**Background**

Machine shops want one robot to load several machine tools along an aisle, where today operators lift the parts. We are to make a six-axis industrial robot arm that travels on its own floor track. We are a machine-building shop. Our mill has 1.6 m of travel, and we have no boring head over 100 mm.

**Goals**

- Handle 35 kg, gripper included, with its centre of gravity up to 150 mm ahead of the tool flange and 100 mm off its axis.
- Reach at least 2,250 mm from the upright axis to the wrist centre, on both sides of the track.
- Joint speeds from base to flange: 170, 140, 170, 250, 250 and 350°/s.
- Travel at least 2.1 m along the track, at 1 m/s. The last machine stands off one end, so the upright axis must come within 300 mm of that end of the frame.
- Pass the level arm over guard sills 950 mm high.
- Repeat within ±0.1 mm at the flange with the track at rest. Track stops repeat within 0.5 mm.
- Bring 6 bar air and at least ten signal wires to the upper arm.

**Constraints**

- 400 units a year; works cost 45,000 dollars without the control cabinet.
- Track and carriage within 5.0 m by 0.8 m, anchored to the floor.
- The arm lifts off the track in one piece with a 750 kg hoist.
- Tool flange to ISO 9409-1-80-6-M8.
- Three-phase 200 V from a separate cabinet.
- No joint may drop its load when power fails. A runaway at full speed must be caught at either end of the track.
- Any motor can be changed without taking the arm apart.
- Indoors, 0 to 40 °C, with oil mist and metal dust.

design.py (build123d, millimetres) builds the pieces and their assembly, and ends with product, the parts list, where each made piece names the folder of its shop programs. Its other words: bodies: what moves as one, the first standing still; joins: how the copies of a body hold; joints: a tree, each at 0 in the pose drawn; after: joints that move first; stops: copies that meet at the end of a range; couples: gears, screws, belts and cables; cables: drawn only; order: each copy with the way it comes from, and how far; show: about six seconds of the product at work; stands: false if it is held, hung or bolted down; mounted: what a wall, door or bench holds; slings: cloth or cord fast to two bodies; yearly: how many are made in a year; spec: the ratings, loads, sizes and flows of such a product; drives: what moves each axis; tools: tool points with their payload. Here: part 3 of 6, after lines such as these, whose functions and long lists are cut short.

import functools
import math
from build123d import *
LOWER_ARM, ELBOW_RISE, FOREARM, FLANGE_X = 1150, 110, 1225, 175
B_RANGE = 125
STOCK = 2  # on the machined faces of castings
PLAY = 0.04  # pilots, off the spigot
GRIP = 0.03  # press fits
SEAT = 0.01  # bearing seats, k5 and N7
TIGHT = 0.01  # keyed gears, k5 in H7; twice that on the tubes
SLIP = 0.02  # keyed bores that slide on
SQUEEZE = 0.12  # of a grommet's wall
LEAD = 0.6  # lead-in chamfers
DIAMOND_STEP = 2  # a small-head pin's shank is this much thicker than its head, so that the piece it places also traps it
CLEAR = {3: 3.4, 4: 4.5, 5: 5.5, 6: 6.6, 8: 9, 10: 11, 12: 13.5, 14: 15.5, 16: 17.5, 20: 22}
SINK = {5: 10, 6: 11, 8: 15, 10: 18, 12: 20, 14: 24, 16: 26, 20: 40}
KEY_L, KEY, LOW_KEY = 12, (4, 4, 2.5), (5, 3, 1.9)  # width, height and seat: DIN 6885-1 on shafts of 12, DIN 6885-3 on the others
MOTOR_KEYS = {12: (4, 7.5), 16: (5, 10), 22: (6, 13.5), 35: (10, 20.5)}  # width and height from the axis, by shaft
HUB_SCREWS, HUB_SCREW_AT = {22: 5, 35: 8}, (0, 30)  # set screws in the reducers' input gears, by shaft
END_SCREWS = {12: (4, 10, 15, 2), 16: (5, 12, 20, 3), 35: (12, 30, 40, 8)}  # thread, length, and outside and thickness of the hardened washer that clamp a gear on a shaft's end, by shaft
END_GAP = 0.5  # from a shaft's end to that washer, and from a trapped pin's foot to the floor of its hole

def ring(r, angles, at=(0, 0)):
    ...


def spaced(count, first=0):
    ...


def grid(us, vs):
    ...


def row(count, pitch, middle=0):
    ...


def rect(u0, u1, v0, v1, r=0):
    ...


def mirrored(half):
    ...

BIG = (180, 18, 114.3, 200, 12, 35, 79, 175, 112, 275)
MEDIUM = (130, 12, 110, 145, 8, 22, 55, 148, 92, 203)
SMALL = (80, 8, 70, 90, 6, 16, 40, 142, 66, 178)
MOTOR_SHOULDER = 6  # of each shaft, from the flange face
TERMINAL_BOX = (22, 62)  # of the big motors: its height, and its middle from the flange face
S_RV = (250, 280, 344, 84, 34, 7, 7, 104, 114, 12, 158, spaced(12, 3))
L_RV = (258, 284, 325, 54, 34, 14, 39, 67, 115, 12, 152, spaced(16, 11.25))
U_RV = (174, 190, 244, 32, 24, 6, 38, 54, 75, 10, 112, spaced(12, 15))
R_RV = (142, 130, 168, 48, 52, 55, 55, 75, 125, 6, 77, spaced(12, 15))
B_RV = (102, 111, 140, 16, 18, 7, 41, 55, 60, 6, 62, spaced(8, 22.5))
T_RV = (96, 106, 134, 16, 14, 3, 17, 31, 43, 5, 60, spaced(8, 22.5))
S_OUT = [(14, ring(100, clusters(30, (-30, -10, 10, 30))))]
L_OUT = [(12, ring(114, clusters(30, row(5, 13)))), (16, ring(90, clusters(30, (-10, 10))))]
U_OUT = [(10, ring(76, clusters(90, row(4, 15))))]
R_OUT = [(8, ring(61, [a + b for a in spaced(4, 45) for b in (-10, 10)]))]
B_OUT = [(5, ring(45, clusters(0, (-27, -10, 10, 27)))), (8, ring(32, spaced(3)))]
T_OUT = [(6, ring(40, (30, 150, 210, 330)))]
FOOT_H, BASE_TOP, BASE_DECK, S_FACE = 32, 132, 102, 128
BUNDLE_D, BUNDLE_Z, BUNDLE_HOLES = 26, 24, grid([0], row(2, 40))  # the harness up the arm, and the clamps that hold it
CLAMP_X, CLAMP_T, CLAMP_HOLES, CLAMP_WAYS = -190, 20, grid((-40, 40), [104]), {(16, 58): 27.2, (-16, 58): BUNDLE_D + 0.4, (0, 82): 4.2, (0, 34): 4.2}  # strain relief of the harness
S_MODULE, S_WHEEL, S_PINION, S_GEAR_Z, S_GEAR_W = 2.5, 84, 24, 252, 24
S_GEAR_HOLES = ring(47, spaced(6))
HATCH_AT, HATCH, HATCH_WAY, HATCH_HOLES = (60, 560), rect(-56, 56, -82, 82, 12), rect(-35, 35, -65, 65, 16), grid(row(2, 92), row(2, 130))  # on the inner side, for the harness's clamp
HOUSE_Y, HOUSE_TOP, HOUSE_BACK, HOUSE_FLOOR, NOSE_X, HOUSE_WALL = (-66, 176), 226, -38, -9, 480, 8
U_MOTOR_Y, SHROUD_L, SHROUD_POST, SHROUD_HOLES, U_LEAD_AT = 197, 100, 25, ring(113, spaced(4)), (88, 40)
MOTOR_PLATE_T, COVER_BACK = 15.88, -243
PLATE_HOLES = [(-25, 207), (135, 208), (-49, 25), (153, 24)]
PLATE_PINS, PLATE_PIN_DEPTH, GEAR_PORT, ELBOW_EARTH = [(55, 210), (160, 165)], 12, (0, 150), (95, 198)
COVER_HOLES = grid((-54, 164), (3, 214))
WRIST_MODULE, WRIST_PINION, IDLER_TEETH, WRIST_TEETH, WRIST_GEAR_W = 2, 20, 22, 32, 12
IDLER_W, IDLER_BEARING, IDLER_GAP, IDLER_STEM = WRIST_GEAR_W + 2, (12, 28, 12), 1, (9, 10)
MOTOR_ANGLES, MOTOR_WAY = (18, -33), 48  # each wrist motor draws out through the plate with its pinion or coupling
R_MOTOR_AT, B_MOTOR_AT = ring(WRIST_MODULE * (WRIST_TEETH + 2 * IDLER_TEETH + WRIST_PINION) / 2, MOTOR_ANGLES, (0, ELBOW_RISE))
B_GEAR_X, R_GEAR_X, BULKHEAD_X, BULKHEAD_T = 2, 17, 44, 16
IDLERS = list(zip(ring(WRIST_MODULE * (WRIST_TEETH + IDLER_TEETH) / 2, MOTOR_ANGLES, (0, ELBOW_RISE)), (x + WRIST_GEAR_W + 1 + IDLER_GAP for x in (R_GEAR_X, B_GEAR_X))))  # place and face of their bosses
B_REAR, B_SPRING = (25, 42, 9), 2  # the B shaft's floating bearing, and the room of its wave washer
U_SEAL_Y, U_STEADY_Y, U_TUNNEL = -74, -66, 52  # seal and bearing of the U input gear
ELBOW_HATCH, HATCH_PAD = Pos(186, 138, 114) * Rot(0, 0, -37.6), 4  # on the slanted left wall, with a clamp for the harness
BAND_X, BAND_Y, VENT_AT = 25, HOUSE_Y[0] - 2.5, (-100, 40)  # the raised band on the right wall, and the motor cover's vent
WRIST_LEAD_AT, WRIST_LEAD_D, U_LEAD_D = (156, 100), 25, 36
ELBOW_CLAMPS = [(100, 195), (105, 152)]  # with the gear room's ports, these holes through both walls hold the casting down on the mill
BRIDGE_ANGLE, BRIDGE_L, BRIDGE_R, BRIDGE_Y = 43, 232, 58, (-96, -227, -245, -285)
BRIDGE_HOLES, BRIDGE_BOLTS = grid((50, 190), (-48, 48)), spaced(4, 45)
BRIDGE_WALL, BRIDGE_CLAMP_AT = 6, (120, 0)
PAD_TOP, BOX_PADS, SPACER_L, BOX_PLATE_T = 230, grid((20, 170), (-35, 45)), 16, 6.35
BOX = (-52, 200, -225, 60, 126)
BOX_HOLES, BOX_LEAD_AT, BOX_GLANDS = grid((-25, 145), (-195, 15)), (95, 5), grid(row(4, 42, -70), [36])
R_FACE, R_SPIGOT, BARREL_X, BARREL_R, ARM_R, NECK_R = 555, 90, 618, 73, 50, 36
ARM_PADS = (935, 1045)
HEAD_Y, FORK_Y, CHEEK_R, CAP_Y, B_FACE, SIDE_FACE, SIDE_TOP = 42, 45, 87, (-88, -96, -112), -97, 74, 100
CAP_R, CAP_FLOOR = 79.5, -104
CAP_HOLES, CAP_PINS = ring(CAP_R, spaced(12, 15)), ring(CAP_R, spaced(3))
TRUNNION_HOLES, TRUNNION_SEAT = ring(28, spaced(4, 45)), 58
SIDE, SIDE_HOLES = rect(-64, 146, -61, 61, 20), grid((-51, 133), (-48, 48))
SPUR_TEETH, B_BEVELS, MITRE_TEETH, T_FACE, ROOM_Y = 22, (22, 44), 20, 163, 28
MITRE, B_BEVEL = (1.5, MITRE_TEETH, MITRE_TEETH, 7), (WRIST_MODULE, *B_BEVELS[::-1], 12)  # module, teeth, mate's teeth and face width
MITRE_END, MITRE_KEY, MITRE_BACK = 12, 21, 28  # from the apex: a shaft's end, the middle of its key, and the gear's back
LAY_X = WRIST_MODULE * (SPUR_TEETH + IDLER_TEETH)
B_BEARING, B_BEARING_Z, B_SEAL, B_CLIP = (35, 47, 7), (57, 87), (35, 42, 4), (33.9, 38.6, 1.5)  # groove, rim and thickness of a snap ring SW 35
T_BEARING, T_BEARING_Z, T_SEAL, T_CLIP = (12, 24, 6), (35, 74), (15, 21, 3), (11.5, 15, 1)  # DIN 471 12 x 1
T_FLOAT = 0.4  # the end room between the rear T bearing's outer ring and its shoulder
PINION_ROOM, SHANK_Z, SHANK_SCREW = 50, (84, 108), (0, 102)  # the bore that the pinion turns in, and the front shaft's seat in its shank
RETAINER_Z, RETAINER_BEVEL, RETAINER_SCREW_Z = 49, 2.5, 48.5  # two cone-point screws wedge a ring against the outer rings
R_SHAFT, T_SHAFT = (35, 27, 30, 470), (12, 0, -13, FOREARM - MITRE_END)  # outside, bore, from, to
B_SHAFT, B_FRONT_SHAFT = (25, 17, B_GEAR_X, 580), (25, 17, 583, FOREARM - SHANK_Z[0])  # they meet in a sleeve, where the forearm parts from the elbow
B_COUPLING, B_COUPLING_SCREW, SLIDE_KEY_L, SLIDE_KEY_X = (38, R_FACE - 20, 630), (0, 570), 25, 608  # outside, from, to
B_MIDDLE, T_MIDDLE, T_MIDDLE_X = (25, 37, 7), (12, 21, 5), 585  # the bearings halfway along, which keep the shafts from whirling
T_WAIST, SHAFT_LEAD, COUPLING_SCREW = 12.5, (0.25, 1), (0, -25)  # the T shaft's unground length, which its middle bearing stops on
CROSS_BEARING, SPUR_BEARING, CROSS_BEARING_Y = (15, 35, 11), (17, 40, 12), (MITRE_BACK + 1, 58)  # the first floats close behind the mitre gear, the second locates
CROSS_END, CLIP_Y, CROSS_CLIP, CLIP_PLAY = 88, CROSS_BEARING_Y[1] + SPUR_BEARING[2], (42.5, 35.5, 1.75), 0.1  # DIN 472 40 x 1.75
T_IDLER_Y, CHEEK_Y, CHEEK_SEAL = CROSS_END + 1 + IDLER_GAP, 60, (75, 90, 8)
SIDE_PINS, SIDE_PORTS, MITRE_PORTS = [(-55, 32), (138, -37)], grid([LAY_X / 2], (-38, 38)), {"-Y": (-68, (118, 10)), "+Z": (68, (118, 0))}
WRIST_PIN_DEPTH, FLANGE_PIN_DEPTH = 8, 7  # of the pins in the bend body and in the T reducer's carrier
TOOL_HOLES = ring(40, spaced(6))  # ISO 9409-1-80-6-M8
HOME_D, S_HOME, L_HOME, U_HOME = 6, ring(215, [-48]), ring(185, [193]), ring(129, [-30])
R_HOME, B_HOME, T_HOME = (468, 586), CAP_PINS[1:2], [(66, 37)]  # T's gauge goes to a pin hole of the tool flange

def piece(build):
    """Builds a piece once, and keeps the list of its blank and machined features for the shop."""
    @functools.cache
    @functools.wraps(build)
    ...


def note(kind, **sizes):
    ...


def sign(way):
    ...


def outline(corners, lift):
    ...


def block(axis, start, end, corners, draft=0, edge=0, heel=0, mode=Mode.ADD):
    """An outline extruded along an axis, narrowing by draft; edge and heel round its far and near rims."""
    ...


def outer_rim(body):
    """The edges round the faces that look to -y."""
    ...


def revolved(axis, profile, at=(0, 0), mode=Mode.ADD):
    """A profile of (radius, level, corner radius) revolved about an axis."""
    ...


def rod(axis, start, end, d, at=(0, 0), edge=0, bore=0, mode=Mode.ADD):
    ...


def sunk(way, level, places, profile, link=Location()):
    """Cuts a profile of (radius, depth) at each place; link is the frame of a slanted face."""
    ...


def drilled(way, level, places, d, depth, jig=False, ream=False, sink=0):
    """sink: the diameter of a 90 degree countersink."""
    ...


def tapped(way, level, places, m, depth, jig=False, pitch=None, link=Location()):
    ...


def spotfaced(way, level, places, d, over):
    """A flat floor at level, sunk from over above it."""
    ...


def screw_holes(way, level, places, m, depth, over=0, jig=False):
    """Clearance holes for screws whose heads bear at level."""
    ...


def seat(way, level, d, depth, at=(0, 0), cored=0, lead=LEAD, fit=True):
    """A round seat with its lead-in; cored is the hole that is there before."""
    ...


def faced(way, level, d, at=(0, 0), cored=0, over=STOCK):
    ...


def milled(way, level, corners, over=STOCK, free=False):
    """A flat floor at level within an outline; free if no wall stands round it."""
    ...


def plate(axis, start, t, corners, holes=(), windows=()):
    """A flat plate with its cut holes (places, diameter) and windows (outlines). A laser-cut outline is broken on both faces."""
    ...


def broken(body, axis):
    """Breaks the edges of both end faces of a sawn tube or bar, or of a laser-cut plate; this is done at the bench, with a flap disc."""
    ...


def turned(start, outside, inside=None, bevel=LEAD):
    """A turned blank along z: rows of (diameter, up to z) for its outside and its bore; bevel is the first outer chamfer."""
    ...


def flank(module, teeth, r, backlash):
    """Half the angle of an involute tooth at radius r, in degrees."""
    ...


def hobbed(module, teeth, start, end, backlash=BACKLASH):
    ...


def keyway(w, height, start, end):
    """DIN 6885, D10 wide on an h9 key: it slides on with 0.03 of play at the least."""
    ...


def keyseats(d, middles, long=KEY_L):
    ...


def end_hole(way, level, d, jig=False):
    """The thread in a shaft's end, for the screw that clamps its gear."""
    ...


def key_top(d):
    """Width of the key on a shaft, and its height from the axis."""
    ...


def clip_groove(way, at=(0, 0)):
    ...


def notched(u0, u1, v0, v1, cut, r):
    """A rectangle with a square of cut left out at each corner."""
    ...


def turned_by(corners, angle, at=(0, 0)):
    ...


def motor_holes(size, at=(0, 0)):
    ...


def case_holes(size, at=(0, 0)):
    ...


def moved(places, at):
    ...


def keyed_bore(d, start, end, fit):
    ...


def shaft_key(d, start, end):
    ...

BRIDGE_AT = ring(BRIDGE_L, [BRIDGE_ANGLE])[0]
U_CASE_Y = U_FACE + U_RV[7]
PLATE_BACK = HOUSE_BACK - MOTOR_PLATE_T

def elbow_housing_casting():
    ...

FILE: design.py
@piece
def make_elbow_housing():
    (right, left), nose = HOUSE_Y, (0, ELBOW_RISE)
    with BuildPart() as part:
        add(elbow_housing_casting())
        faced("+Y", U_MOTOR_Y, 262, cored=104)
        seat("+Y", U_MOTOR_Y, MEDIUM[2], 7, cored=104)
        tapped("+Y", U_MOTOR_Y, motor_holes(MEDIUM), 8, 15)
        tapped("+Y", U_MOTOR_Y, SHROUD_HOLES, 6, 13)
        spotfaced("+Y", U_MOTOR_Y - 34, [U_LEAD_AT], U_LEAD_D, 34)
        faced("-Y", U_CASE_Y, 286, cored=U_RV[1] - 2 * STOCK)
        seat("-Y", U_CASE_Y, U_RV[1], U_SEAL_Y - U_CASE_Y, cored=43)
        seat("-Y", U_SEAL_Y, 47 + SEAT, 20, cored=43)
        tapped("-Y", U_CASE_Y, case_holes(U_RV), 10, 22)
        drilled("-Y", U_CASE_Y, U_HOME, HOME_D, 12, ream=True)
        faced("-Y", BRIDGE_Y[0], 100, BRIDGE_AT, 36)
        tapped("-Y", BRIDGE_Y[0], ring(28, [a + BRIDGE_ANGLE for a in BRIDGE_BOLTS], BRIDGE_AT), 8, 16)
        faced("+X", NOSE_X, 176, nose, 126)
        seat("+X", NOSE_X, R_RV[1], 52, nose, 126)
        tapped("+X", NOSE_X, case_holes(R_RV, nose), 6, 17)
        milled("-X", HOUSE_BACK, rect(right - 1, left + 1, HOUSE_FLOOR - 1, HOUSE_TOP + 12, 10))
        seat("-X", BULKHEAD_X - STOCK, 47 - SEAT, 7 + STOCK, nose, 42)
        tapped("-X", HOUSE_BACK, PLATE_HOLES, 8, 18)
        drilled("-X", HOUSE_BACK, PLATE_PINS[:1], 8, 14, ream=True)
        drilled("-X", HOUSE_BACK, PLATE_PINS[1:], 8 + DIAMOND_STEP, PLATE_PIN_DEPTH + END_GAP, ream=True)
        drilled("-X", HOUSE_BACK, [WRIST_LEAD_AT], WRIST_LEAD_D, 104)
        for at, face in IDLERS:
            spotfaced("-X", face, [at], 32, STOCK)
            drilled("-X", face, [at], IDLER_STEM[0], IDLER_STEM[1] + 2, ream=True)
        drilled("+Y", left, [GEAR_PORT], 6.8, 42, jig=True)
        tapped("+Y", left, [GEAR_PORT, *ELBOW_CLAMPS], 8, 11, jig=True)
        tapped("-Y", BAND_Y, [GEAR_PORT], 8, 20, jig=True)
        tapped("-Y", right, ELBOW_CLAMPS, 8, 18, jig=True)
        tapped("+Y", HATCH_PAD, HATCH_HOLES, 6, HATCH_PAD + HOUSE_WALL + 3, jig=True, link=ELBOW_HATCH)
        spotfaced("+Z", PAD_TOP, BOX_PADS, 32, STOCK)
        tapped("+Z", PAD_TOP, BOX_PADS, 8, 17)
        drilled("+Z", HOUSE_TOP, [BOX_LEAD_AT], 20, 10)
        spotfaced("+Z", ELBOW_RISE + 83, [(R_HOME[0], 0)], 11, STOCK)
        drilled("+Z", ELBOW_RISE + 83, [(R_HOME[0], 0)], HOME_D, 10, ream=True)
    return part.part


def bridge_outline(inset=0):
    r = BRIDGE_R - inset
    return mirrored([(-r, -r, r), (205, -r, 60), (BRIDGE_L + 48 - inset, 14 - r, 36 - inset)])


def bridge_room(inset=6):
    r = BRIDGE_R - inset
    bays = [c for x in (50, 190) for c in [(x - 24, -r, 6), (x - 11, -35, 8), (x + 11, -35, 8), (x + 24, -r + 3 * (x > 100), 6)]]
    return mirrored([(-r, -r, r - 1), *bays, (BRIDGE_L + 42, 12 - r, 30)])


@functools.cache
def elbow_duct_casting():
    foot, floor, rim, _ = BRIDGE_Y
    with BuildPart() as part:
        block("Y", rim - STOCK, floor, bridge_outline(), edge=5)
        rod("Y", floor - 8, floor + 2, 144, edge=2)
        revolved("Y", [(0, floor - 7), (47.5, floor - 7), (47, foot + STOCK), (0, foot + STOCK)], (BRIDGE_L, 0))
        block("Y", rim - STOCK, floor - BRIDGE_WALL, bridge_room(), edge=3, mode=Mode.SUBTRACT)
        rod("Y", rim, floor + 3, 84, mode=Mode.SUBTRACT)
        revolved("Y", [(0, rim), (37.5, rim), (39, foot - 14, 2), (18, foot - 14), (18, foot + 5), (0, foot + 5)], (BRIDGE_L, 0), Mode.SUBTRACT)
    return part.part


@piece
def make_elbow_duct():
    foot, floor, rim, _ = BRIDGE_Y
    with BuildPart() as part:
        add(elbow_duct_casting())
        faced("+Y", foot, 100, (BRIDGE_L, 0), 36)
        drilled("+Y", foot, ring(28, BRIDGE_BOLTS, (BRIDGE_L, 0)), CLEAR[8], 15)
        milled("-Y", rim, rect(-BRIDGE_R - 2, BRIDGE_L + 50, -BRIDGE_R - 2, BRIDGE_R + 2), free=True)
        tapped("-Y", rim, BRIDGE_HOLES, 6, 12)
        screw_holes("-Y", floor - BRIDGE_WALL, moved(BUNDLE_HOLES, BRIDGE_CLAMP_AT), 5, BRIDGE_WALL)
        spotfaced("-Y", foot - 12, ring(28, BRIDGE_BOLTS, (BRIDGE_L, 0)), SINK[8], STOCK)
    return part.part


@functools.cache
def elbow_cover_casting():
    _, _, rim, top = BRIDGE_Y
    with BuildPart() as part:
        block("Y", rim + STOCK, top - 3, bridge_outline(), 2)
        block("Z", -80, 80, [(-80, rim + 5), (-80, top), (212, top, 30), (BRIDGE_L + 56, rim - 13), (BRIDGE_L + 56, rim + 5)], mode=Mode.INTERSECT)
        fillet(outer_rim(part), 11)
        with BuildPart(mode=Mode.PRIVATE) as room:
            block("Y", rim + STOCK, top + 6, bridge_room(), 2, 4)
            block("Z", -80, 80, [(-80, rim + 5), (-80, top + 5), (208, top + 5, 24), (BRIDGE_L + 56, rim - 5), (BRIDGE_L + 56, rim + 5)], mode=Mode.INTERSECT)
        add(room.part, mode=Mode.SUBTRACT)
    return part.part


@piece
def make_elbow_cover():
    _, _, rim, top = BRIDGE_Y
    with BuildPart() as part:
        add(elbow_cover_casting())
        milled("+Y", rim, rect(-BRIDGE_R - 2, BRIDGE_L + 50, -BRIDGE_R - 2, BRIDGE_R + 2), free=True)
        spotfaced("-Y", rim - 16, [(x, z * 1.06) for x, z in BRIDGE_HOLES], 22, rim - 16 - top)
        drilled("-Y", rim - 16, BRIDGE_HOLES, CLEAR[6], 16.5)
    return part.part

@piece
def make_motor_plate():
    (right, left), motors = HOUSE_Y, [R_MOTOR_AT, B_MOTOR_AT, (0, ELBOW_RISE)]
    with BuildPart() as part:
        plate("X", PLATE_BACK, MOTOR_PLATE_T, rect(right, left, HOUSE_FLOOR, HOUSE_TOP, 13), [(motors, MOTOR_WAY)])
        drilled("-X", PLATE_BACK, [WRIST_LEAD_AT], WRIST_LEAD_D, MOTOR_PLATE_T + 0.5)
        for at in motors:
            seat("-X", PLATE_BACK, SMALL[2], 4, at, MOTOR_WAY)
        tapped("-X", PLATE_BACK, [q for at in motors for q in motor_holes(SMALL, at)] + [ELBOW_EARTH], 6, 10)
        tapped("-X", PLATE_BACK, COVER_HOLES, 6, 19)
        drilled("-X", PLATE_BACK, PLATE_PINS, 8, MOTOR_PLATE_T + 2, ream=True)
        screw_holes("-X", HOUSE_BACK - 7, PLATE_HOLES, 8, 7, 9)
    return part.part


@functools.cache
def motor_cover_casting():
    (right, left), rim = HOUSE_Y, PLATE_BACK + STOCK
    with BuildPart() as part:
        for inset, mode in ((0, Mode.ADD), (5, Mode.SUBTRACT)):
            with BuildPart(mode=Mode.PRIVATE) as shell:
                block("X", rim, COVER_BACK + inset, notched(right + inset, left - inset, HOUSE_FLOOR + inset, HOUSE_TOP - inset, 20, 9 - inset * 0.6), 1, 4 - inset * 0.4)
                block("Y", -100, 200, [(rim, -20), (rim, 250), (-108 + inset * 2, 250), (COVER_BACK - 10, 174 - inset * 1.2), (COVER_BACK - 10, 24 + inset * 1.4), (COVER_BACK + 30, inset * 1.4 - 20)], mode=Mode.INTERSECT)
                for y, side in ((right, -1), (left, 1)):
                    for corner, normal in (((-100, y, HOUSE_TOP), (-0.4, side * 0.68, 0.6)), ((-196, y, 0), (-0.5, side * 0.86, 0))):
                        split(bisect_by=Plane(corner, z_dir=normal).offset(-inset), keep=Keep.BOTTOM)
                if not inset:
                    block("X", rim, PLATE_BACK - 12, rect(right - 0.2, left + 0.2, HOUSE_FLOOR - 0.2, HOUSE_TOP + 0.2, 13), 1)
            add(shell.part, mode=mode)
    return part.part


@piece
def make_motor_cover():
    right, left = HOUSE_Y
    with BuildPart() as part:
        add(motor_cover_casting())
        milled("+X", PLATE_BACK, rect(right - 2, left + 2, HOUSE_FLOOR - 2, HOUSE_TOP + 2), free=True)
        drilled("+X", PLATE_BACK, COVER_HOLES, CLEAR[6], 12.5)
        drilled("-Y", right, [VENT_AT], 8, 8, jig=True)
    return part.part


@functools.cache
def motor_shroud_casting():
    with BuildPart() as part:
        revolved("Y", [(121, -STOCK), (128, -STOCK), (125, SHROUD_L, 14), (98, SHROUD_L, 2), (99, SHROUD_L - 6), (118.5, SHROUD_L - 6, 8)])
        for at in SHROUD_HOLES:
            block("Y", -STOCK, SHROUD_POST, turned_by([(105, -9, 8), (122, -9), (122, 9), (105, 9, 8)], math.degrees(math.atan2(at[1], at[0]))))
    return part.part


@piece
def make_motor_shroud():
    with BuildPart() as part:
        add(motor_shroud_casting())
        faced("-Y", 0, 262, cored=200)
        drilled("-Y", 0, SHROUD_HOLES, CLEAR[6], SHROUD_POST + 1, jig=True)
        drilled("+Y", SHROUD_L, SHROUD_HOLES, SINK[6], 18, jig=True)
    return part.part


def over_teeth(teeth):
    return WRIST_MODULE * (teeth + 2)


@piece
def make_motor_pinion():
    """Along z from the motor's flange; its teeth are wide enough for either idler."""
    start, end = B_GEAR_X - PLATE_BACK, R_GEAR_X + WRIST_GEAR_W - PLATE_BACK
    with BuildPart() as part:
        turned(MOTOR_SHOULDER, [(28, start), (over_teeth(WRIST_PINION), end)], [(SMALL[5] + SLIP, SMALL[6] + END_GAP), (21.5, end)])
        hobbed(WRIST_MODULE, WRIST_PINION, start, end)
        keyway(*MOTOR_KEYS[16], MOTOR_SHOULDER, SMALL[6] + END_GAP)
    return part.part


@piece
def make_idler_gear():
    with BuildPart() as part:
        turned(0, [(over_teeth(IDLER_TEETH), IDLER_W)], [(IDLER_BEARING[1] - 2 * SEAT, IDLER_BEARING[2]), (24, IDLER_W)])
        hobbed(WRIST_MODULE, IDLER_TEETH, 0, IDLER_W)
    return part.part


@piece
def make_idler_pin():
    with BuildPart() as part:
        turned(-IDLER_GAP - IDLER_STEM[1], [(IDLER_STEM[0] + GRIP, -IDLER_GAP), (IDLER_BEARING[0] + SEAT, IDLER_BEARING[2]), (16, IDLER_W)])
    return part.part


@piece
def make_r_wheel():
    floor, tube, end = B_REAR[2] + B_SPRING, R_SHAFT[2] - R_GEAR_X, BULKHEAD_X - R_GEAR_X
    with BuildPart() as part:
        turned(0, [(over_teeth(WRIST_TEETH), WRIST_GEAR_W), (48, end - 2), (39.5, end)], [(B_REAR[1] + 2 * SEAT, floor), (30, tube), (R_SHAFT[0] - 2 * TIGHT, end)])
        hobbed(WRIST_MODULE, WRIST_TEETH, 0, WRIST_GEAR_W)
        keyway(*key_top(R_SHAFT[0]), floor, end)
    return part.part


@piece
def make_b_wheel():
    end = R_GEAR_X - B_GEAR_X
    with BuildPart() as part:
        turned(-2, [(36, 0), (over_teeth(WRIST_TEETH), WRIST_GEAR_W), (30, end)], [(21, 0), (B_SHAFT[0] - 2 * TIGHT, end)])
        hobbed(WRIST_MODULE, WRIST_TEETH, 0, WRIST_GEAR_W)
        keyway(*key_top(B_SHAFT[0]), -2, end)
    return part.part


@piece
def make_coupling():
    start, end = PLATE_BACK + MOTOR_SHOULDER, B_GEAR_X - 3
    with BuildPart() as part:
        rod("Z", start, end, 26, edge=1)
        keyed_bore(SMALL[5], start - 1, T_SHAFT[2] - 0.4, SLIP)
        keyed_bore(T_SHAFT[0], T_SHAFT[2] - 1, end + 1, 0)
        sunk("+Z", end, [(0, 0)], [(T_SHAFT[0] / 2 + 1.5, 0), (T_SHAFT[0] / 2, 1.5)])
        sunk("+Y", 13, [COUPLING_SCREW], [(2.5, -1), (2.5, 6)])
    return part.part


def shaft_keys(shaft):
    return shaft[2] + 8, shaft[3] - 10


def led_in(d, z, way, lead=SHAFT_LEAD):
    """The lead-in at one end of a shaft, as two points in the order of z."""
    return [(d / 2 - lead[0], z), (d / 2, z + way * lead[1])][::way]


def long_shaft(shaft, *ground, waist=0):
    """ground: the lines of (radius, z) that are ground; between two of them the bar keeps its diameter, waist."""
    d, bore, start, end = shaft
    note("shaft", d=d, start=start, end=end, ground=ground)
    between = [(waist / 2, ground[0][-1][1]), (waist / 2, ground[1][0][1]), *ground[1]] if waist else []
    revolved("Z", [(bore / 2, start), *ground[0], *between, (bore / 2, end)])


def tube_shaft(shaft, lead=SHAFT_LEAD):
    d, _, start, end = shaft
    long_shaft(shaft, [*led_in(d, start, 1, lead), *led_in(d, end, -1, lead)])


@piece
def make_r_shaft():
    with BuildPart() as part:
        tube_shaft(R_SHAFT, (LEAD, LEAD))
        keyseats(R_SHAFT[0], shaft_keys(R_SHAFT))
        for way, level in (("-Z", R_SHAFT[2]), ("+Z", R_SHAFT[3])):
            note("rim", way=way, level=level, d=R_SHAFT[0], lead=LEAD)
    return part.part


@piece
def make_b_shaft():
    d, bore, _, _ = B_SHAFT
    with BuildPart() as part:
        tube_shaft(B_SHAFT)
        keyseats(d, shaft_keys(B_SHAFT))
        drilled("+Y", d / 2, [B_COUPLING_SCREW], 4.1, (d - bore) / 2 + 0.5, jig=True)
    return part.part


@piece
def make_b_coupling():
    d, start, end = B_COUPLING
    with BuildPart() as part:
        turned(start, [(31, start + 6), (d, end)], [(B_SHAFT[0] + SLIP, end)])
        keyway(*key_top(B_SHAFT[0]), start, end)
        tapped("+Y", d / 2, [B_COUPLING_SCREW], 6, (d - B_SHAFT[0]) / 2 + 2.5, jig=True)
    return part.part


@piece
def make_b_front_shaft():
    (d, _, start, _), floor = B_FRONT_SHAFT, T_MIDDLE_X + T_MIDDLE[2] + 3
    with BuildPart() as part:
        tube_shaft(B_FRONT_SHAFT)
        keyseats(d, [SLIDE_KEY_X], SLIDE_KEY_L)
        keyseats(d, shaft_keys(B_FRONT_SHAFT)[1:])
        drilled("-Z", start, [(0, 0)], T_MIDDLE[1], floor - start, jig=True, ream=True)
    return part.part


def t_keys():
    return shaft_keys(T_SHAFT)[0], FOREARM - MITRE_KEY


@piece
def make_t_shaft():
    """Its tail is a little thinner, so that the middle bearing slides up to its seat."""
    d, _, start, end = T_SHAFT
    clip = FOREARM - T_BEARING_Z[1] - T_BEARING[2]
    groove = clip - T_CLIP[2] - CLIP_PLAY
    tail = [*led_in(d - SLIP, start, 1), ((d - SLIP) / 2, T_MIDDLE_X - 3), (d / 2, T_MIDDLE_X - 1), (d / 2, T_MIDDLE_X + T_MIDDLE[2])]
    nose = [(d / 2, groove - 3), (d / 2, groove), (T_CLIP[0] / 2, groove), (T_CLIP[0] / 2, clip), (d / 2, clip), *led_in(d, end, -1)]
    with BuildPart() as part:
        long_shaft(T_SHAFT, tail, nose, waist=T_WAIST)
        keyseats(d, t_keys())
        end_hole("+Z", end, d, jig=True)
    return part.part


@piece
def make_spacer():
    with BuildPart() as part:
        turned(0, [(22, SPACER_L)], [(CLEAR[8], SPACER_L)])
    return part.part


@piece
def make_box_plate():
    with BuildPart() as part:
        plate("Z", 0, BOX_PLATE_T, rect(-124, 207, -232, 70, 3), [(BOX_PADS, CLEAR[8]), ([BOX_LEAD_AT], 20)])
        tapped("+Z", BOX_PLATE_T, BOX_HOLES, 6, BOX_PLATE_T + 2.5, jig=True)
    return part.part


@piece
def make_hose_bar():
    with BuildPart() as part:
        note("saw", axis="Y", length=600, section={"type": "round", "d": 28})
        rod("Y", -300, 300, 28)
        broken(part, "Y")
    return part.part


@piece
def make_junction_box():
    x0, x1, y0, y1, high = BOX
    with BuildPart() as part:
        block("Z", 0, high - 2, rect(x0, x1, y0, y1, 4))
        block("Z", 2, high, rect(x0 + 2, x1 - 2, y0 + 2, y1 - 2, 2), mode=Mode.SUBTRACT)
        for places, d in ((BOX_HOLES, CLEAR[6]), (BOX_PADS, 18), ([BOX_LEAD_AT], 20)):
            sunk("+Z", 2, places, [(d / 2, -1), (d / 2, 3)])
        block("Z", 1, 44, rect(55, 135, -130, -45, 3))  # terminal block
        for at in BOX_GLANDS:
            block("X", x1 - 1, x1 + 5, ring(13, spaced(6), at))
            rod("X", x1 + 4, x1 + 19, 20, at, 6)
    return part.part


@piece
def make_box_lid():
    x0, x1, y0, y1, high = BOX
    with BuildPart() as part:
        block("Z", high - 10, high, rect(x0 - 3, x1 + 3, y0 - 3, y1 + 3, 6), edge=2)
        block("Z", high - 10, high - 2, rect(x0 - 0.3, x1 + 0.3, y0 - 0.3, y1 + 0.3, 4), mode=Mode.SUBTRACT)
    return part.part


@piece
def make_lid_clamp():
    with BuildPart() as part:
        block("X", -13, 13, [(-38, 0), (-14, 0), (-14, 3.2), (0, 3.2), (0, -6), (2, -6), (2, 6), (-22, 6), (-22, 20), (-25, 20), (-25, 3), (-38, 3)])
        rod("Y", -34, -17, 9, (0, 13), 2)
    return part.part


# Forearm, along its own axis from the U axis
@functools.cache
def forearm_casting():
    head = (FOREARM, 0)
    with BuildPart() as part:
        revolved("X", [(0, R_FACE - STOCK), (BARREL_R, R_FACE - STOCK), (BARREL_R, BARREL_X + 12, 30), (52, 778), (0, 778)])
        pocket = block("X", BARREL_X, 800, [(0, 0), *ring(120, (22, 68))], mode=Mode.PRIVATE)
        add([Rot(a, 0, 0) * pocket for a in spaced(4)], mode=Mode.SUBTRACT)
        revolved("X", [(0, 600), (53, 600), (53, 780, 200), (ARM_R, 830, 200), (ARM_R, 1052, 90), (NECK_R, 1118, 90), (NECK_R, FOREARM - 35), (0, FOREARM - 35)])
        for x in ARM_PADS:
            block("Z", 10, 56, rect(x - 14, x + 14, -42, 42, 6), 4, 3)
        revolved("Y", [(0, -HEAD_Y - STOCK), (69, -HEAD_Y - STOCK), (69, -28, 3), (56, -26, 2), (56, HEAD_Y + STOCK, 6), (0, HEAD_Y + STOCK)], head)
        rod("X", FOREARM + 20, FOREARM + 53 + STOCK, 60)
        rod("Z", 60, BARREL_R + 7, 22, (R_HOME[1], 0), 2)
        # Shaft way and gear room
        revolved("X", [(0, 540), (43, 540), (43, 1052, 80), (29, 1118, 20), (29, FOREARM - 103, 4), (18, FOREARM - 100), (18, FOREARM - 93), (21, FOREARM - 91), (21, FOREARM - 58), (22.5, FOREARM - 56), (22.5, FOREARM + 60), (0, FOREARM + 60)], mode=Mode.SUBTRACT)
        revolved("Y", [(0, -60), (48, -60), (48, ROOM_Y, 8), (20, ROOM_Y), (20, 60), (0, 60)], head, Mode.SUBTRACT)
    return part.part


@piece
def make_forearm():
    head, step, shoulder = (FOREARM, 0), B_BEARING_Z[0] + END_GAP, B_BEARING_Z[1] + B_BEARING[2]
    with BuildPart() as part:
        add(forearm_casting())
        faced("-Y", -HEAD_Y, 142, head, 96)
        seat("-Y", -HEAD_Y, B_RV[1], 6, head, 96)
        tapped("-Y", -HEAD_Y, case_holes(B_RV, head), 6, 20)
        spotfaced("-Y", 2 - NECK_R, [(FOREARM - CAP_R, 0)], 11, STOCK)
        drilled("-Y", 2 - NECK_R, [(FOREARM - CAP_R, 0)], HOME_D, 6, ream=True)
        milled("-Y", 2.5 - BARREL_R, rect(R_FACE - 8, BARREL_X + 6, -4, 4, 3.9), 2.5)
        faced("+Y", HEAD_Y, 116, head, 40)
        seat("+Y", HEAD_Y, 44, HEAD_Y - ROOM_Y + 2, head, 40)
        tapped("+Y", HEAD_Y, moved(TRUNNION_HOLES, head), 5, 10.5)
        faced("-X", R_FACE, 2 * BARREL_R + 4, cored=86)
        seat("-X", R_FACE, R_SPIGOT, 7, cored=86)
        drilled("-X", R_FACE, R_OUT[0][1], CLEAR[8], BARREL_X - R_FACE + 0.2)
        faced("+X", FOREARM + 53, 64, cored=45, over=16)
        seat("+X", FOREARM + 53, 52, 7, cored=45)
        seat("+X", FOREARM + 46, PINION_ROOM, 46 + step, cored=45, lead=0)
        seat("+X", FOREARM - step, B_BEARING[1] + SLIP, shoulder - step, cored=42, lead=0)
        spotfaced("+X", FOREARM - shoulder - 10, [(0, 0)], 42, 10)
        for way in ("+Z", "-Z"):
            tapped(way, sign(way) * NECK_R, [(FOREARM - RETAINER_SCREW_Z, 0)], 6, NECK_R - PINION_ROOM / 2 + 3, jig=True)
        tapped("+Z", 56, grid(ARM_PADS, (-30, 30)), 6, 10, jig=True)
        tapped("+Z", 56, [head], 8, 11, jig=True)  # grease outlet
        drilled("+Z", BARREL_R + 7, [(R_HOME[1], 0)], HOME_D, 12, jig=True, ream=True)
    return part.part


@piece
def make_bearing_sleeve():
    """It parts the B pinion's outer rings, and holds the seal in either end."""
    start, end, seal = B_BEARING_Z[0] + B_BEARING[2], B_BEARING_Z[1], B_SEAL[2] + 2
    with BuildPart() as part:
        turned(start, [(B_BEARING[1] - PLAY, end)], [(B_SEAL[1], start + seal), (B_SEAL[1] - 3, end - seal), (B_SEAL[1], end)])
    return part.part


@piece
def make_retainer():
    with BuildPart() as part:
        turned(RETAINER_Z, [(PINION_ROOM - PLAY, B_BEARING_Z[0])], [(B_SEAL[1], B_BEARING_Z[0])], RETAINER_BEVEL)
    return part.part


# Wrist, about the wrist centre with x toward the flange
@piece
def make_trunnion():
    with BuildPart() as part:
        turned(ROOM_Y, [(44 - PLAY, HEAD_Y), (CHEEK_SEAL[0], CHEEK_Y), (70 + SEAT, SIDE_FACE)], [(CROSS_BEARING[1] + SLIP, CROSS_BEARING_Y[1]), (SPUR_BEARING[1] - SEAT, SIDE_FACE)])
        screw_holes("+Z", TRUNNION_SEAT, TRUNNION_HOLES, 5, TRUNNION_SEAT - HEAD_Y, SIDE_FACE - TRUNNION_SEAT)
        clip_groove("+Z")
    return part.part


@piece
def make_cross_shaft():
    with BuildPart() as part:
        turned(MITRE_END, [(12, MITRE_BACK), (CROSS_BEARING[0] + SEAT, CROSS_BEARING_Y[0] + CROSS_BEARING[2]), (21, CROSS_BEARING_Y[1]), (SPUR_BEARING[0] + SEAT, CLIP_Y - END_GAP), (15, CROSS_END - 0.3)])
        keyseats(12, [MITRE_KEY])
        end_hole("-Z", MITRE_END, 12, jig=True)
        keyseats(15, [80])
        tapped("+Z", CROSS_END - 0.3, [(0, 0)], 6, 12.5, jig=True)
    return part.part


@piece
def make_t_spur():
    with BuildPart() as part:
        turned(0, [(over_teeth(SPUR_TEETH), WRIST_GEAR_W), (26, 16), (22, 18)], [(15 + SLIP, 18)])
        hobbed(WRIST_MODULE, SPUR_TEETH, 0, WRIST_GEAR_W)
        keyway(*key_top(15), 0, 18)
    return part.part


T_CASE_X = T_FACE - T_RV[7]


@functools.cache
def bend_body_casting():
    tangent = math.atan2(71, 120) + math.acos(CHEEK_R / math.hypot(120, 71))
    with BuildPart() as part:
        revolved("X", [(0, 58), (40, 58), (71, 96, 10), (71, T_CASE_X + STOCK), (0, T_CASE_X + STOCK)])
        block("Y", -FORK_Y - 2, FORK_Y + 2, mirrored([(58, -22), (100, -66, 8), (116, -66, 8)]))
        reach = [Vector(q) for q in ring(1, (B_RANGE + 2, -B_RANGE - 2))]
        apex = (NECK_R + 3) / reach[0].Y
        block("Y", -FORK_Y, FORK_Y, [(-100, 130), (-100, -130), (apex - 130 * reach[0].X / reach[0].Y, -130), (apex, 0), (apex - 130 * reach[0].X / reach[0].Y, 130)], mode=Mode.SUBTRACT)
        revolved("Y", [(0, -60), (72, -60), (72, -24), (64, -22), (64, 60), (0, 60)], mode=Mode.SUBTRACT)
        with BuildPart(mode=Mode.PRIVATE) as cheek:
            block("Y", -FORK_Y, CAP_Y[0] - STOCK, mirrored([(-CHEEK_R, -CHEEK_R / math.tan(tangent / 2), CHEEK_R), (120, -71, 6)]), heel=3)
            block("Z", -120, 120, [(-100, -100), (88, -100), (122, -64), (122, 0), (-100, 0)], mode=Mode.INTERSECT)
        add(cheek.part)
        block("Y", FORK_Y, SIDE_FACE + STOCK, SIDE, heel=4)
        rod("X", T_CASE_X + STOCK, 160, T_RV[2] + 4, mode=Mode.SUBTRACT)
        rod("Y", -100, -FORK_Y + 1, 144, mode=Mode.SUBTRACT)
        rod("Y", FORK_Y - 1, 100, 84, mode=Mode.SUBTRACT)
        # Bevel room
        revolved("X", [(0, 70), (20, 70, 3), (23, 79), (42, 92, 6), (43, 112), (T_RV[1] / 2 - STOCK, 116), (T_RV[1] / 2 - STOCK, 140), (0, 140)], mode=Mode.SUBTRACT)
        rod("Y", FORK_Y + 1, ROOM_Y, 46, (LAY_X, 0))
        revolved("Y", [(0, 0), (15, 0), (15, CROSS_BEARING_Y[1]), (18, CROSS_BEARING_Y[1] + STOCK), (18, 100), (0, 100)], (LAY_X, 0), Mode.SUBTRACT)
    return part.part


@piece
def make_bend_body():
    with BuildPart() as part:
        add(bend_body_casting())
        milled("+Y", SIDE_FACE, rect(-66, 148, -63, 63), free=True)
        seat("+Y", SIDE_FACE, 90 - SEAT, SIDE_FACE - CHEEK_Y + CHEEK_SEAL[2] + 1, cored=84)
        seat("+Y", SIDE_FACE, SPUR_BEARING[1] - SEAT, SIDE_FACE - CROSS_BEARING_Y[1], (LAY_X, 0), 30)
        seat("+Y", CROSS_BEARING_Y[1], CROSS_BEARING[1] + SLIP, CROSS_BEARING_Y[1] - 8, (LAY_X, 0), 30)  # on past the mitre gear's tips
        clip_groove("+Y", (LAY_X, 0))
        tapped("+Y", SIDE_FACE, SIDE_HOLES, 5, 11)
        drilled("+Y", SIDE_FACE, SIDE_PINS[1:], 6, 9.5, ream=True)
        drilled("+Y", SIDE_FACE, SIDE_PINS[:1], HOME_D + DIAMOND_STEP, WRIST_PIN_DEPTH + END_GAP, ream=True)
        milled("-Y", CAP_Y[0], rect(-90, 102, -90, 90), free=True)
        tapped("-Y", CAP_Y[0], CAP_HOLES, 6, 14)
        drilled("-Y", CAP_Y[0], CAP_PINS[:1], HOME_D, 10, ream=True)
        drilled("-Y", CAP_Y[0], CAP_PINS[2:], HOME_D + DIAMOND_STEP, WRIST_PIN_DEPTH + END_GAP, ream=True)
        drilled("-Y", CAP_Y[0], B_HOME, HOME_D, 2 - FORK_Y - CAP_Y[0], ream=True)
        faced("+X", T_CASE_X, T_RV[2] + 3, cored=T_RV[1] - 2 * STOCK)
        seat("+X", T_CASE_X, T_RV[1], T_RV[8] - T_RV[7] + 1, cored=T_RV[1] - 2 * STOCK)
        tapped("+X", T_CASE_X, case_holes(T_RV), 5, 12.5)
        drilled("+X", SIDE[1][0], T_HOME, HOME_D, 9, ream=True)
        for way, (level, at) in MITRE_PORTS.items():
            spotfaced(way, level, [at], 14, 9)
            tapped(way, level, [at], 8, 22)
    return part.part


def cap_pockets():
    return [turned_by(mirrored([(22.5, -6, 5), (41, -31, 5), (52.5, -10, 14)]), a) for a in spaced(3)]


@piece
def make_bend_cap():
    inner, shoulder, top = (-y for y in CAP_Y)
    with BuildPart() as part:
        turned(inner, [(2 * CHEEK_R, shoulder), (128, top)], [(B_RV[1] + 3, -B_FACE - 3), (B_RV[0] + PLAY, -B_FACE), (0, top)])
        for corners in cap_pockets():
            milled("+Z", -CAP_FLOOR, corners, top + CAP_FLOOR)
        for m, places in B_OUT:
            screw_holes("+Z", -CAP_FLOOR, places, m, B_FACE - CAP_FLOOR)
        screw_holes("+Z", shoulder, CAP_HOLES, 6, shoulder - inner)
        drilled("+Z", shoulder, CAP_PINS, HOME_D, shoulder - inner + 2, ream=True)
        tapped("+Z", top, [(0, 0)], 6, top + B_FACE + 2.5)
    return part.part


@functools.cache
def side_cover_casting():
    (x0, z0, _), _, (x1, z1, _), _ = SIDE
    with BuildPart() as part:
        block("Y", SIDE_FACE - STOCK, SIDE_TOP, SIDE, 3, 6)
        block("Y", SIDE_FACE - STOCK, SIDE_TOP - 6, rect(x0 + 12, x1 - 6, z0 + 8, z1 - 8, 46), 3, 2, mode=Mode.SUBTRACT)
        revolved("Y", [(0, SIDE_TOP - 5), (16, SIDE_TOP - 5), (15, T_IDLER_Y - STOCK), (0, T_IDLER_Y - STOCK)], (LAY_X / 2, 0))
    return part.part


@piece
def make_side_cover():
    with BuildPart() as part:
        add(side_cover_casting())
        milled("-Y", SIDE_FACE, rect(-66, 148, -63, 63), free=True)
        spotfaced("-Y", T_IDLER_Y, [(LAY_X / 2, 0)], 34, STOCK)
        drilled("-Y", T_IDLER_Y, [(LAY_X / 2, 0)], IDLER_STEM[0], SIDE_TOP - T_IDLER_Y + 2, ream=True)
        drilled("-Y", SIDE_FACE, SIDE_PINS, 6, 10, ream=True)
        screw_holes("+Y", SIDE_TOP - 10, SIDE_HOLES, 5, SIDE_TOP - 10 - SIDE_FACE, 10)
        tapped("+Y", SIDE_TOP, SIDE_PORTS, 6, 8.5)
    return part.part


@piece
def make_tool_flange():
    with BuildPart() as part:
        turned(T_FACE, [(100, FLANGE_X)], [(25, FLANGE_X - 6), (50, FLANGE_X)])  # ISO 9409-1-80-6-M8
        tapped("+Z", FLANGE_X, TOOL_HOLES, 8, FLANGE_X - T_FACE + 3)
        screw_holes("+Z", FLANGE_X - 6.5, T_OUT[0][1], 6, FLANGE_X - 6.5 - T_FACE, 6.5)
        drilled("+Z", FLANGE_X, ring(40, (90, 270)), 8, FLANGE_X - T_FACE + 2, ream=True)
    return part.part


# Bought units. A motor's shaft points along +z from its flange face; a reducer's output face is z = 0, and its body lies below.
@piece
def make_motor_stator(size):
    side, flange, pilot, circle, m, shaft, _, body, _, _ = size
    half, cut = side / 2, side * 0.275
    with BuildPart() as part:
        block("Z", -flange, 0, rect(-half, half, -half, half, side * 0.09))
        block("Z", -body, -flange, [c for a in spaced(4) for c in turned_by([(half - 2, cut - half + 2, 4), (half - 2, half - 2 - cut, 4)], a)], heel=2)
        groove = block("Z", side * 0.16 - body, -flange - 6, rect(half - 5, half, -side / 80, side / 80), mode=Mode.PRIVATE)
        add([Rot(0, 0, a) * Pos(0, y) * groove for a in spaced(4) for y in row(5, side / 13)], mode=Mode.SUBTRACT)
        rod("Z", 0, 3, pilot - PLAY, edge=0.5)
        if side == BIG[0]:
            block("X", half - 6, half + TERMINAL_BOX[0], rect(-32, 32, -TERMINAL_BOX[1] - 32, 32 - TERMINAL_BOX[1], 5), edge=3)
        revolved("Z", [(0, 4), (shaft / 2 + 0.03, 4), (shaft / 2 + 0.03, -1), (shaft, -1), (shaft, -flange), (side * 0.26, -flange), (side * 0.26, -body * 0.7), (side * 0.36, -body * 0.7), (side * 0.36, -body), (0, -body)], mode=Mode.SUBTRACT)
        sunk("+Z", 0, motor_holes(size), [(CLEAR[m] / 2, -1), (CLEAR[m] / 2, flange + 0.01)])
    return part.part


@piece
def make_motor_rotor(size):
    side, flange, _, _, _, shaft, out, body, _, long = size
    with BuildPart() as part:
        revolved("Z", [(0, out), (shaft / 2 - LEAD, out), (shaft / 2, out - LEAD), (shaft / 2, MOTOR_SHOULDER), (shaft / 2 + 2, MOTOR_SHOULDER), (shaft / 2 + 2, 3.5), (shaft / 2, 3.5),
                       (shaft / 2, -flange - 2), (side * 0.25, -flange - 2), (side * 0.25, 2 - body * 0.7), (shaft * 0.4, 2 - body * 0.7), (shaft * 0.4, 16 - long), (0, 16 - long)])
        shaft_key(shaft, 10, out - 2)
        if shaft in END_SCREWS:
            end_hole("+Z", out, shaft)
    return part.part


@piece
def make_motor_bearing(size):
    with BuildPart() as part:
        rod("Z", -size[1] - 1.95, -1.05, 2 * size[5] - 0.06, bore=size[5] + 0.06)
    return part.part


@piece
def make_motor_brake(size):
    side, _, _, _, _, shaft, _, body, _, _ = size
    with BuildPart() as part:
        rod("Z", -body, -body * 0.7, side * 0.72 - PLAY, bore=shaft * 0.8 + 0.06)
    return part.part


@piece
def make_motor_encoder(size):
    side, _, _, _, _, shaft, _, body, d, long = size
    with BuildPart() as part:
        revolved("Z", [(0, -body), (side * 0.42, -body), (side * 0.42, -body - 8, 3), (d / 2 - 0.5, -body - 8), (d / 2 - 2, -long, 5), (0, -long)])
        block("Z", -body - 4, -body - side * 0.36, rect(d / 2 - 8, side / 2 + 2, -side * 0.16, side * 0.16, 3), edge=2)
        revolved("Z", [(0, 1 - body), (shaft * 0.4 + 0.03, 1 - body), (shaft * 0.4 + 0.03, 24 - long), (d / 2 - 8, 24 - long), (d / 2 - 8, 6 - long), (0, 6 - long)], mode=Mode.SUBTRACT)
    return part.part


def reducer_room(size):
    """Outside and inside diameter of the two main bearings, their width, and the z at which each begins."""
    out, case, _, bore, thick, _, _, _, back = size[:9]
    outer = min(out, case - 14)
    width = round((back - thick) / 4)
    return outer, max(outer - 2 * width, bore + 12), width, (-thick - 1 - width, 1 - back)


@piece
def make_reducer_case(size, sink=0):
    out, case, flange, _, thick, front, flange_front, flange_back, back, m, _, _ = size
    nose = [(case / 2, -flange_front), (case / 2, -front)] if front < flange_front else []
    bore = reducer_room(size)[0] / 2
    mouth = [(out / 2 + 0.5, -front), (out / 2 + 0.5, -thick - 1), (bore, -thick - 1)] if front < thick else [(bore, -front)]
    with BuildPart() as part:
        revolved("Z", [(bore, -back), ((case - PLAY) / 2 - LEAD, -back), ((case - PLAY) / 2, LEAD - back), ((case - PLAY) / 2, -flange_back), (flange / 2, -flange_back, 1), (flange / 2, -flange_front, 1), *nose, *mouth])
        sunk("+Z", -flange_front, case_holes(size), [*([(SINK[m] / 2, -0.01), (SINK[m] / 2, sink)] if sink else []), (CLEAR[m] / 2, sink), (CLEAR[m] / 2, flange_back - flange_front + 0.01)])
    return part.part


@piece
def make_reducer_bearing(size):
    outer, inner, width, _ = reducer_room(size)
    with BuildPart() as part:
        rod("Z", 0, width, outer, bore=inner + 0.06)
    return part.part


def thread_depth(size, m):
    return min(size[4] - 4, 2.2 * m)


def carrier(size, holes, spigot=None, collar=None):
    out, _, _, bore, thick, _, _, _, back = size[:9]
    outer, inner, width, (first, second) = reducer_room(size)
    revolved("Z", [(bore / 2, 0), ((out - PLAY) / 2 - LEAD, 0), ((out - PLAY) / 2, -LEAD), ((out - PLAY) / 2, -thick), (inner / 2 + 2, -thick), (inner / 2 + 2, first + width), (inner / 2, first + width), (inner / 2, first - 0.1),
                   (outer / 2 - 1, first - 0.1), (outer / 2 - 1, second + width + 0.1), (inner / 2, second + width + 0.1), (inner / 2, 1 - back), (bore / 2, 1 - back)])
    if spigot:
        revolved("Z", [(bore / 2, 0), ((spigot - PLAY) / 2, 0), ((spigot - PLAY) / 2, 5 - LEAD), ((spigot - PLAY) / 2 - LEAD, 5), (bore / 2, 5)])
    if collar:
        rod("Z", -collar - 4.05, 0.05 - collar, bore + 5, mode=Mode.SUBTRACT)
    for m, places in holes:
        tapped("+Z", 0, places, m, thread_depth(size, m))


def flipped(holes):
    return [(m, [(u, -v) for u, v in places]) for m, places in holes]


@piece
def make_s_carrier():
    with BuildPart() as part:
        carrier(S_RV, flipped(S_OUT), collar=24)
    return part.part

@piece
def make_l_carrier():
    with BuildPart() as part:
        carrier(L_RV, L_OUT)
    return part.part


@piece
def make_u_carrier():
    with BuildPart() as part:
        carrier(U_RV, U_OUT)
    return part.part


@piece
def make_r_carrier():
    with BuildPart() as part:
        carrier(R_RV, R_OUT, R_SPIGOT, 30)
        block("Z", 1, -R_RV[4] - 1, rect(-R_RV[0], 2.5 - R_RV[0] / 2, -4, 4), mode=Mode.SUBTRACT)
    return part.part


@piece
def make_b_carrier():
    with BuildPart() as part:
        carrier(B_RV, B_OUT, collar=14)
    return part.part


@piece
def make_t_carrier():
    with BuildPart() as part:
        carrier(T_RV, T_OUT, 25, 11)
        drilled("+Z", 0, ring(40, [270]), 8, 8)
    return part.part


@piece
def make_s_input():
    with BuildPart() as part:
        revolved("Z", [(36, S_FACE + 20), (S_RV[3] / 2 - 0.03, S_FACE + 20), (S_RV[3] / 2 - 0.03, S_GEAR_Z - 10.9), (55, S_GEAR_Z - 10.9), (55, S_GEAR_Z), (40 - PLAY / 2, S_GEAR_Z), (40 - PLAY / 2, S_GEAR_Z + 6), (36, S_GEAR_Z + 6)])
        rod("Z", S_FACE + 24, S_FACE + 28, S_RV[3] + 4, bore=80)
        sunk("+Z", S_GEAR_Z, S_GEAR_HOLES, [(3, -1), (3, 10.8)])
    return part.part


@piece
def make_input_gear(size, d, long, steady=0):
    """steady: the shoulder for a bearing of 35 near its toothed end."""
    with BuildPart() as part:
        rod("Z", MOTOR_SHOULDER, long, d - 0.06, edge=1)
        if steady:
            rod("Z", steady - 5, steady, 39)
            rod("Z", steady, steady + 7.5, 35, edge=0.4)
        keyed_bore(size[5], MOTOR_SHOULDER - 1, size[6] + 2, SLIP)
        sunk("+Y", d / 2, [HUB_SCREW_AT], [(HUB_SCREWS[size[5]] / 2, -1), (HUB_SCREWS[size[5]] / 2, d / 2)])
    return part.part


@piece
def make_r_input():
    with BuildPart() as part:
        rod("Z", R_FACE - R_RV[8], B_COUPLING[1], R_RV[3] - 0.06, bore=33)
        rod("Z", B_COUPLING[1] - B_MIDDLE[2], B_COUPLING[1], B_MIDDLE[1] - SEAT, mode=Mode.SUBTRACT)
        rod("Z", R_FACE - 34, R_FACE - 30, R_RV[3] + 4, bore=40)
        rod("Z", R_FACE - R_RV[8], R_SHAFT[3] + 2, R_SHAFT[0] + SLIP, mode=Mode.SUBTRACT)
        keyway(*key_top(R_SHAFT[0]), R_FACE - R_RV[8], R_SHAFT[3] + 2)
    return part.part


@piece
def make_wrist_input(start, collar, end):
    with BuildPart() as part:
        rod("Z", start, collar, 12)
        rod("Z", collar, end, 16 - 0.06)
        rod("Z", end - 6, end - 2, 20)
        shaft_key(12, start + 3, collar - 1)
        end_hole("-Z", start, 12)
    return part.part


def bevel_front(module, teeth, mate, width):
    """How far a bevel gear's flat front lies from its apex."""
    slant = math.hypot(teeth, mate)
    return (module - 2 * width / slant) * (mate / 2 + 1.8 * teeth / slant)


@piece
def make_bevel(module, teeth, mate, width, hub, back, bore, key=None, nose=0):
    """A straight bevel gear with its apex at the origin and its hub toward +z; its keyway begins at nose."""
    cone = math.atan2(teeth, mate)
    slant, virtual = module * math.hypot(teeth, mate) / 2, teeth / math.cos(cone)
    small = 1 - width / slant
    edge = lambda h, k=1: (k * (slant * math.sin(cone) + h * math.cos(cone)), k * (slant * math.cos(cone) - h * math.sin(cone)))
    heel, toe = edge(-2.2 * module), edge(-1.8 * module, small)
    with BuildPart() as part:
        revolved("Z", [(bore / 2, toe[1]), toe, edge(module, small), edge(module), heel, *([(hub / 2, heel[1])] if hub / 2 < heel[0] else []), (min(hub / 2, heel[0]), back), (bore / 2, back)])
        pitch = module * virtual / 2
        side = [(r * math.cos(a) - pitch, r * math.sin(a)) for r in (pitch + h * module for h in (-1.25, -0.5, 0, 0.5, 1.3)) for a in [math.radians(180 / virtual - flank(module, virtual, r, 0.08)) + 0.03 * module / r]]
        gap = [Vector(edge(h)[0], y, edge(h)[1]) for h, y in [*side, *[(h, -y) for h, y in reversed(side)]]]
        tool = Solid.make_loft([Wire.make_polygon([p * k for p in gap]) for k in (small - 0.06, 1.04)], ruled=True)
        add([Rot(0, 0, a) * tool for a in spaced(teeth, 180 / teeth)], clean=False, mode=Mode.SUBTRACT)
        if key:
            keyway(*key, nose or toe[1], back)
    return part.part


@piece
def make_b_pinion():
    """A bevel pinion on a hollow shank, which holds the T shaft's bearings and seal and the end of the front shaft."""
    (front, rear), (start, end), clip = T_BEARING_Z, SHANK_Z, B_BEARING_Z[1] + B_BEARING[2]
    with BuildPart() as part:
        add(make_bevel(WRIST_MODULE, *B_BEVELS, B_BEVEL[3], 30, RETAINER_Z, 19))
        rod("Z", 45.8, B_BEARING_Z[0], 38, bore=19)
        rod("Z", B_BEARING_Z[0], end, B_BEARING[0], edge=LEAD, bore=19)
        rod("Z", clip, clip + B_CLIP[2] + CLIP_PLAY, B_BEARING[0] + 1, bore=B_CLIP[0], mode=Mode.SUBTRACT)
        rod("Z", 0, front + T_BEARING[2], T_BEARING[1] - SEAT, mode=Mode.SUBTRACT)
        rod("Z", 0, front + T_BEARING[2] + 1 + T_SEAL[2], T_SEAL[1], mode=Mode.SUBTRACT)
        rod("Z", rear - T_FLOAT, start, T_BEARING[1] + SLIP, mode=Mode.SUBTRACT)
        rod("Z", start, end + 1, B_SHAFT[0] + SLIP, mode=Mode.SUBTRACT)
        keyway(*key_top(B_SHAFT[0]), start + 2, end)
        sunk("+Y", B_BEARING[0] / 2, [SHANK_SCREW], [(2.5, -1), (2.5, 6)])
    return part.part


@piece
def make_ring(bore, outside, width):
    with BuildPart() as part:
        revolved("Z", [(bore / 2, 0), (outside / 2, 0), (outside / 2, width), (bore / 2, width)])
    return part.part


def bearing_rings(bore, outside, width):
    race = bore + 0.32 * (outside - bore)
    return make_ring(bore, race, width), make_ring(race + 0.06, outside, width)


@functools.cache
def ball_bearing(bore, outside, width):
    """Inner ring, ring of balls, and outer ring."""
    middle, ball = (bore + outside) / 4, (outside - bore) / 7
    balls, track = (Pos(0, 0, width / 2) * Torus(middle, r) for r in (ball, ball + 0.03))
    return make_ring(bore, 2 * middle - ball, width) - track, balls, make_ring(2 * middle + ball, outside, width) - track


@piece
def make_wave_washer(bore, outside, high):
    """A split ring with three waves, as fitted."""
    t = 0.4
    sections = [Rot(0, 0, a) * outline(rect(bore / 2, outside / 2, z, z + t), lambda q: Vector(q[0], 0, q[1])) for a in range(5, 360, 10) for z in [(high - t) * (1 + math.sin(math.radians(3 * a))) / 2]]
    with BuildPart() as part:
        loft(sections, ruled=True)
    return part.part


@piece
def make_key(size, long=KEY_L):
    w, high, _ = size
    with BuildPart() as part:
        block("X", 0, high, rect(-w / 2, w / 2, -long / 2, long / 2, w / 2))
    return part.part


@piece
def make_circlip(groove, rim, t, lug=0):
    """A split ring from its groove's diameter to that of its free rim, with a pierced lug at each end."""
    gap = lug / 2 + 0.3 if lug else 2
    with BuildPart() as part:
        rod("Z", 0, t, max(groove, rim), bore=min(groove, rim))
        for at in ring(rim / 2, [way * math.degrees(math.asin(2.2 * lug / rim)) for way in (-1, 1)]) if lug else ():
            rod("Z", 0, t, lug, at)
            sunk("+Z", t, [at], [(lug * 0.22, -1), (lug * 0.22, t + 1)])
        block("Z", -1, t + 1, rect(0, groove, -gap, gap), mode=Mode.SUBTRACT)
    return part.part


@piece
def make_grommet(hole, bore, long):
    r = (hole + SQUEEZE * (hole - bore)) / 2
    with BuildPart() as part:
        revolved("Z", [(bore / 2, -long), (hole / 2 - 0.5, -long), (r, 2 - long), (r, 0), (r + 1, 0), (r + 1, 2, 0.8), (bore / 2, 2, 0.8)])
    return part.part


@piece
def make_harness_clamp():
    with BuildPart() as part:
        block("X", CLAMP_X, CLAMP_X - CLAMP_T, rect(-48, 48, 26, 111, 5), edge=1.5)
        for at, d in CLAMP_WAYS.items():
            rod("X", CLAMP_X, CLAMP_X - CLAMP_T, d, at, mode=Mode.SUBTRACT)
        screw_holes("-X", CLAMP_X - CLAMP_T, CLAMP_HOLES, 5, CLAMP_T)
    return part.part


@piece
def make_bundle_clamp():
    with BuildPart() as part:
        block("Z", 0, BUNDLE_Z + 18, rect(-15, 15, -28, 28, 4), edge=2)
        rod("X", -16, 16, BUNDLE_D + 0.2, (0, BUNDLE_Z), mode=Mode.SUBTRACT)
        sunk("-Z", 0, BUNDLE_HOLES, [(2.5, -1), (2.5, 13)])
    return part.part


@piece
def make_earth_lug():
    with BuildPart() as part:
        block("Z", 0, 1, [(-6, -6, 5.5), (6, -6, 4), (12, -2), (12, 2), (6, 6, 4), (-6, 6, 5.5)])
        rod("X", 10, 20, 6, (0, 3.2))
        sunk("+Z", 1, [(0, 0)], [(3.2, -1), (3.2, 2)])
    return part.part
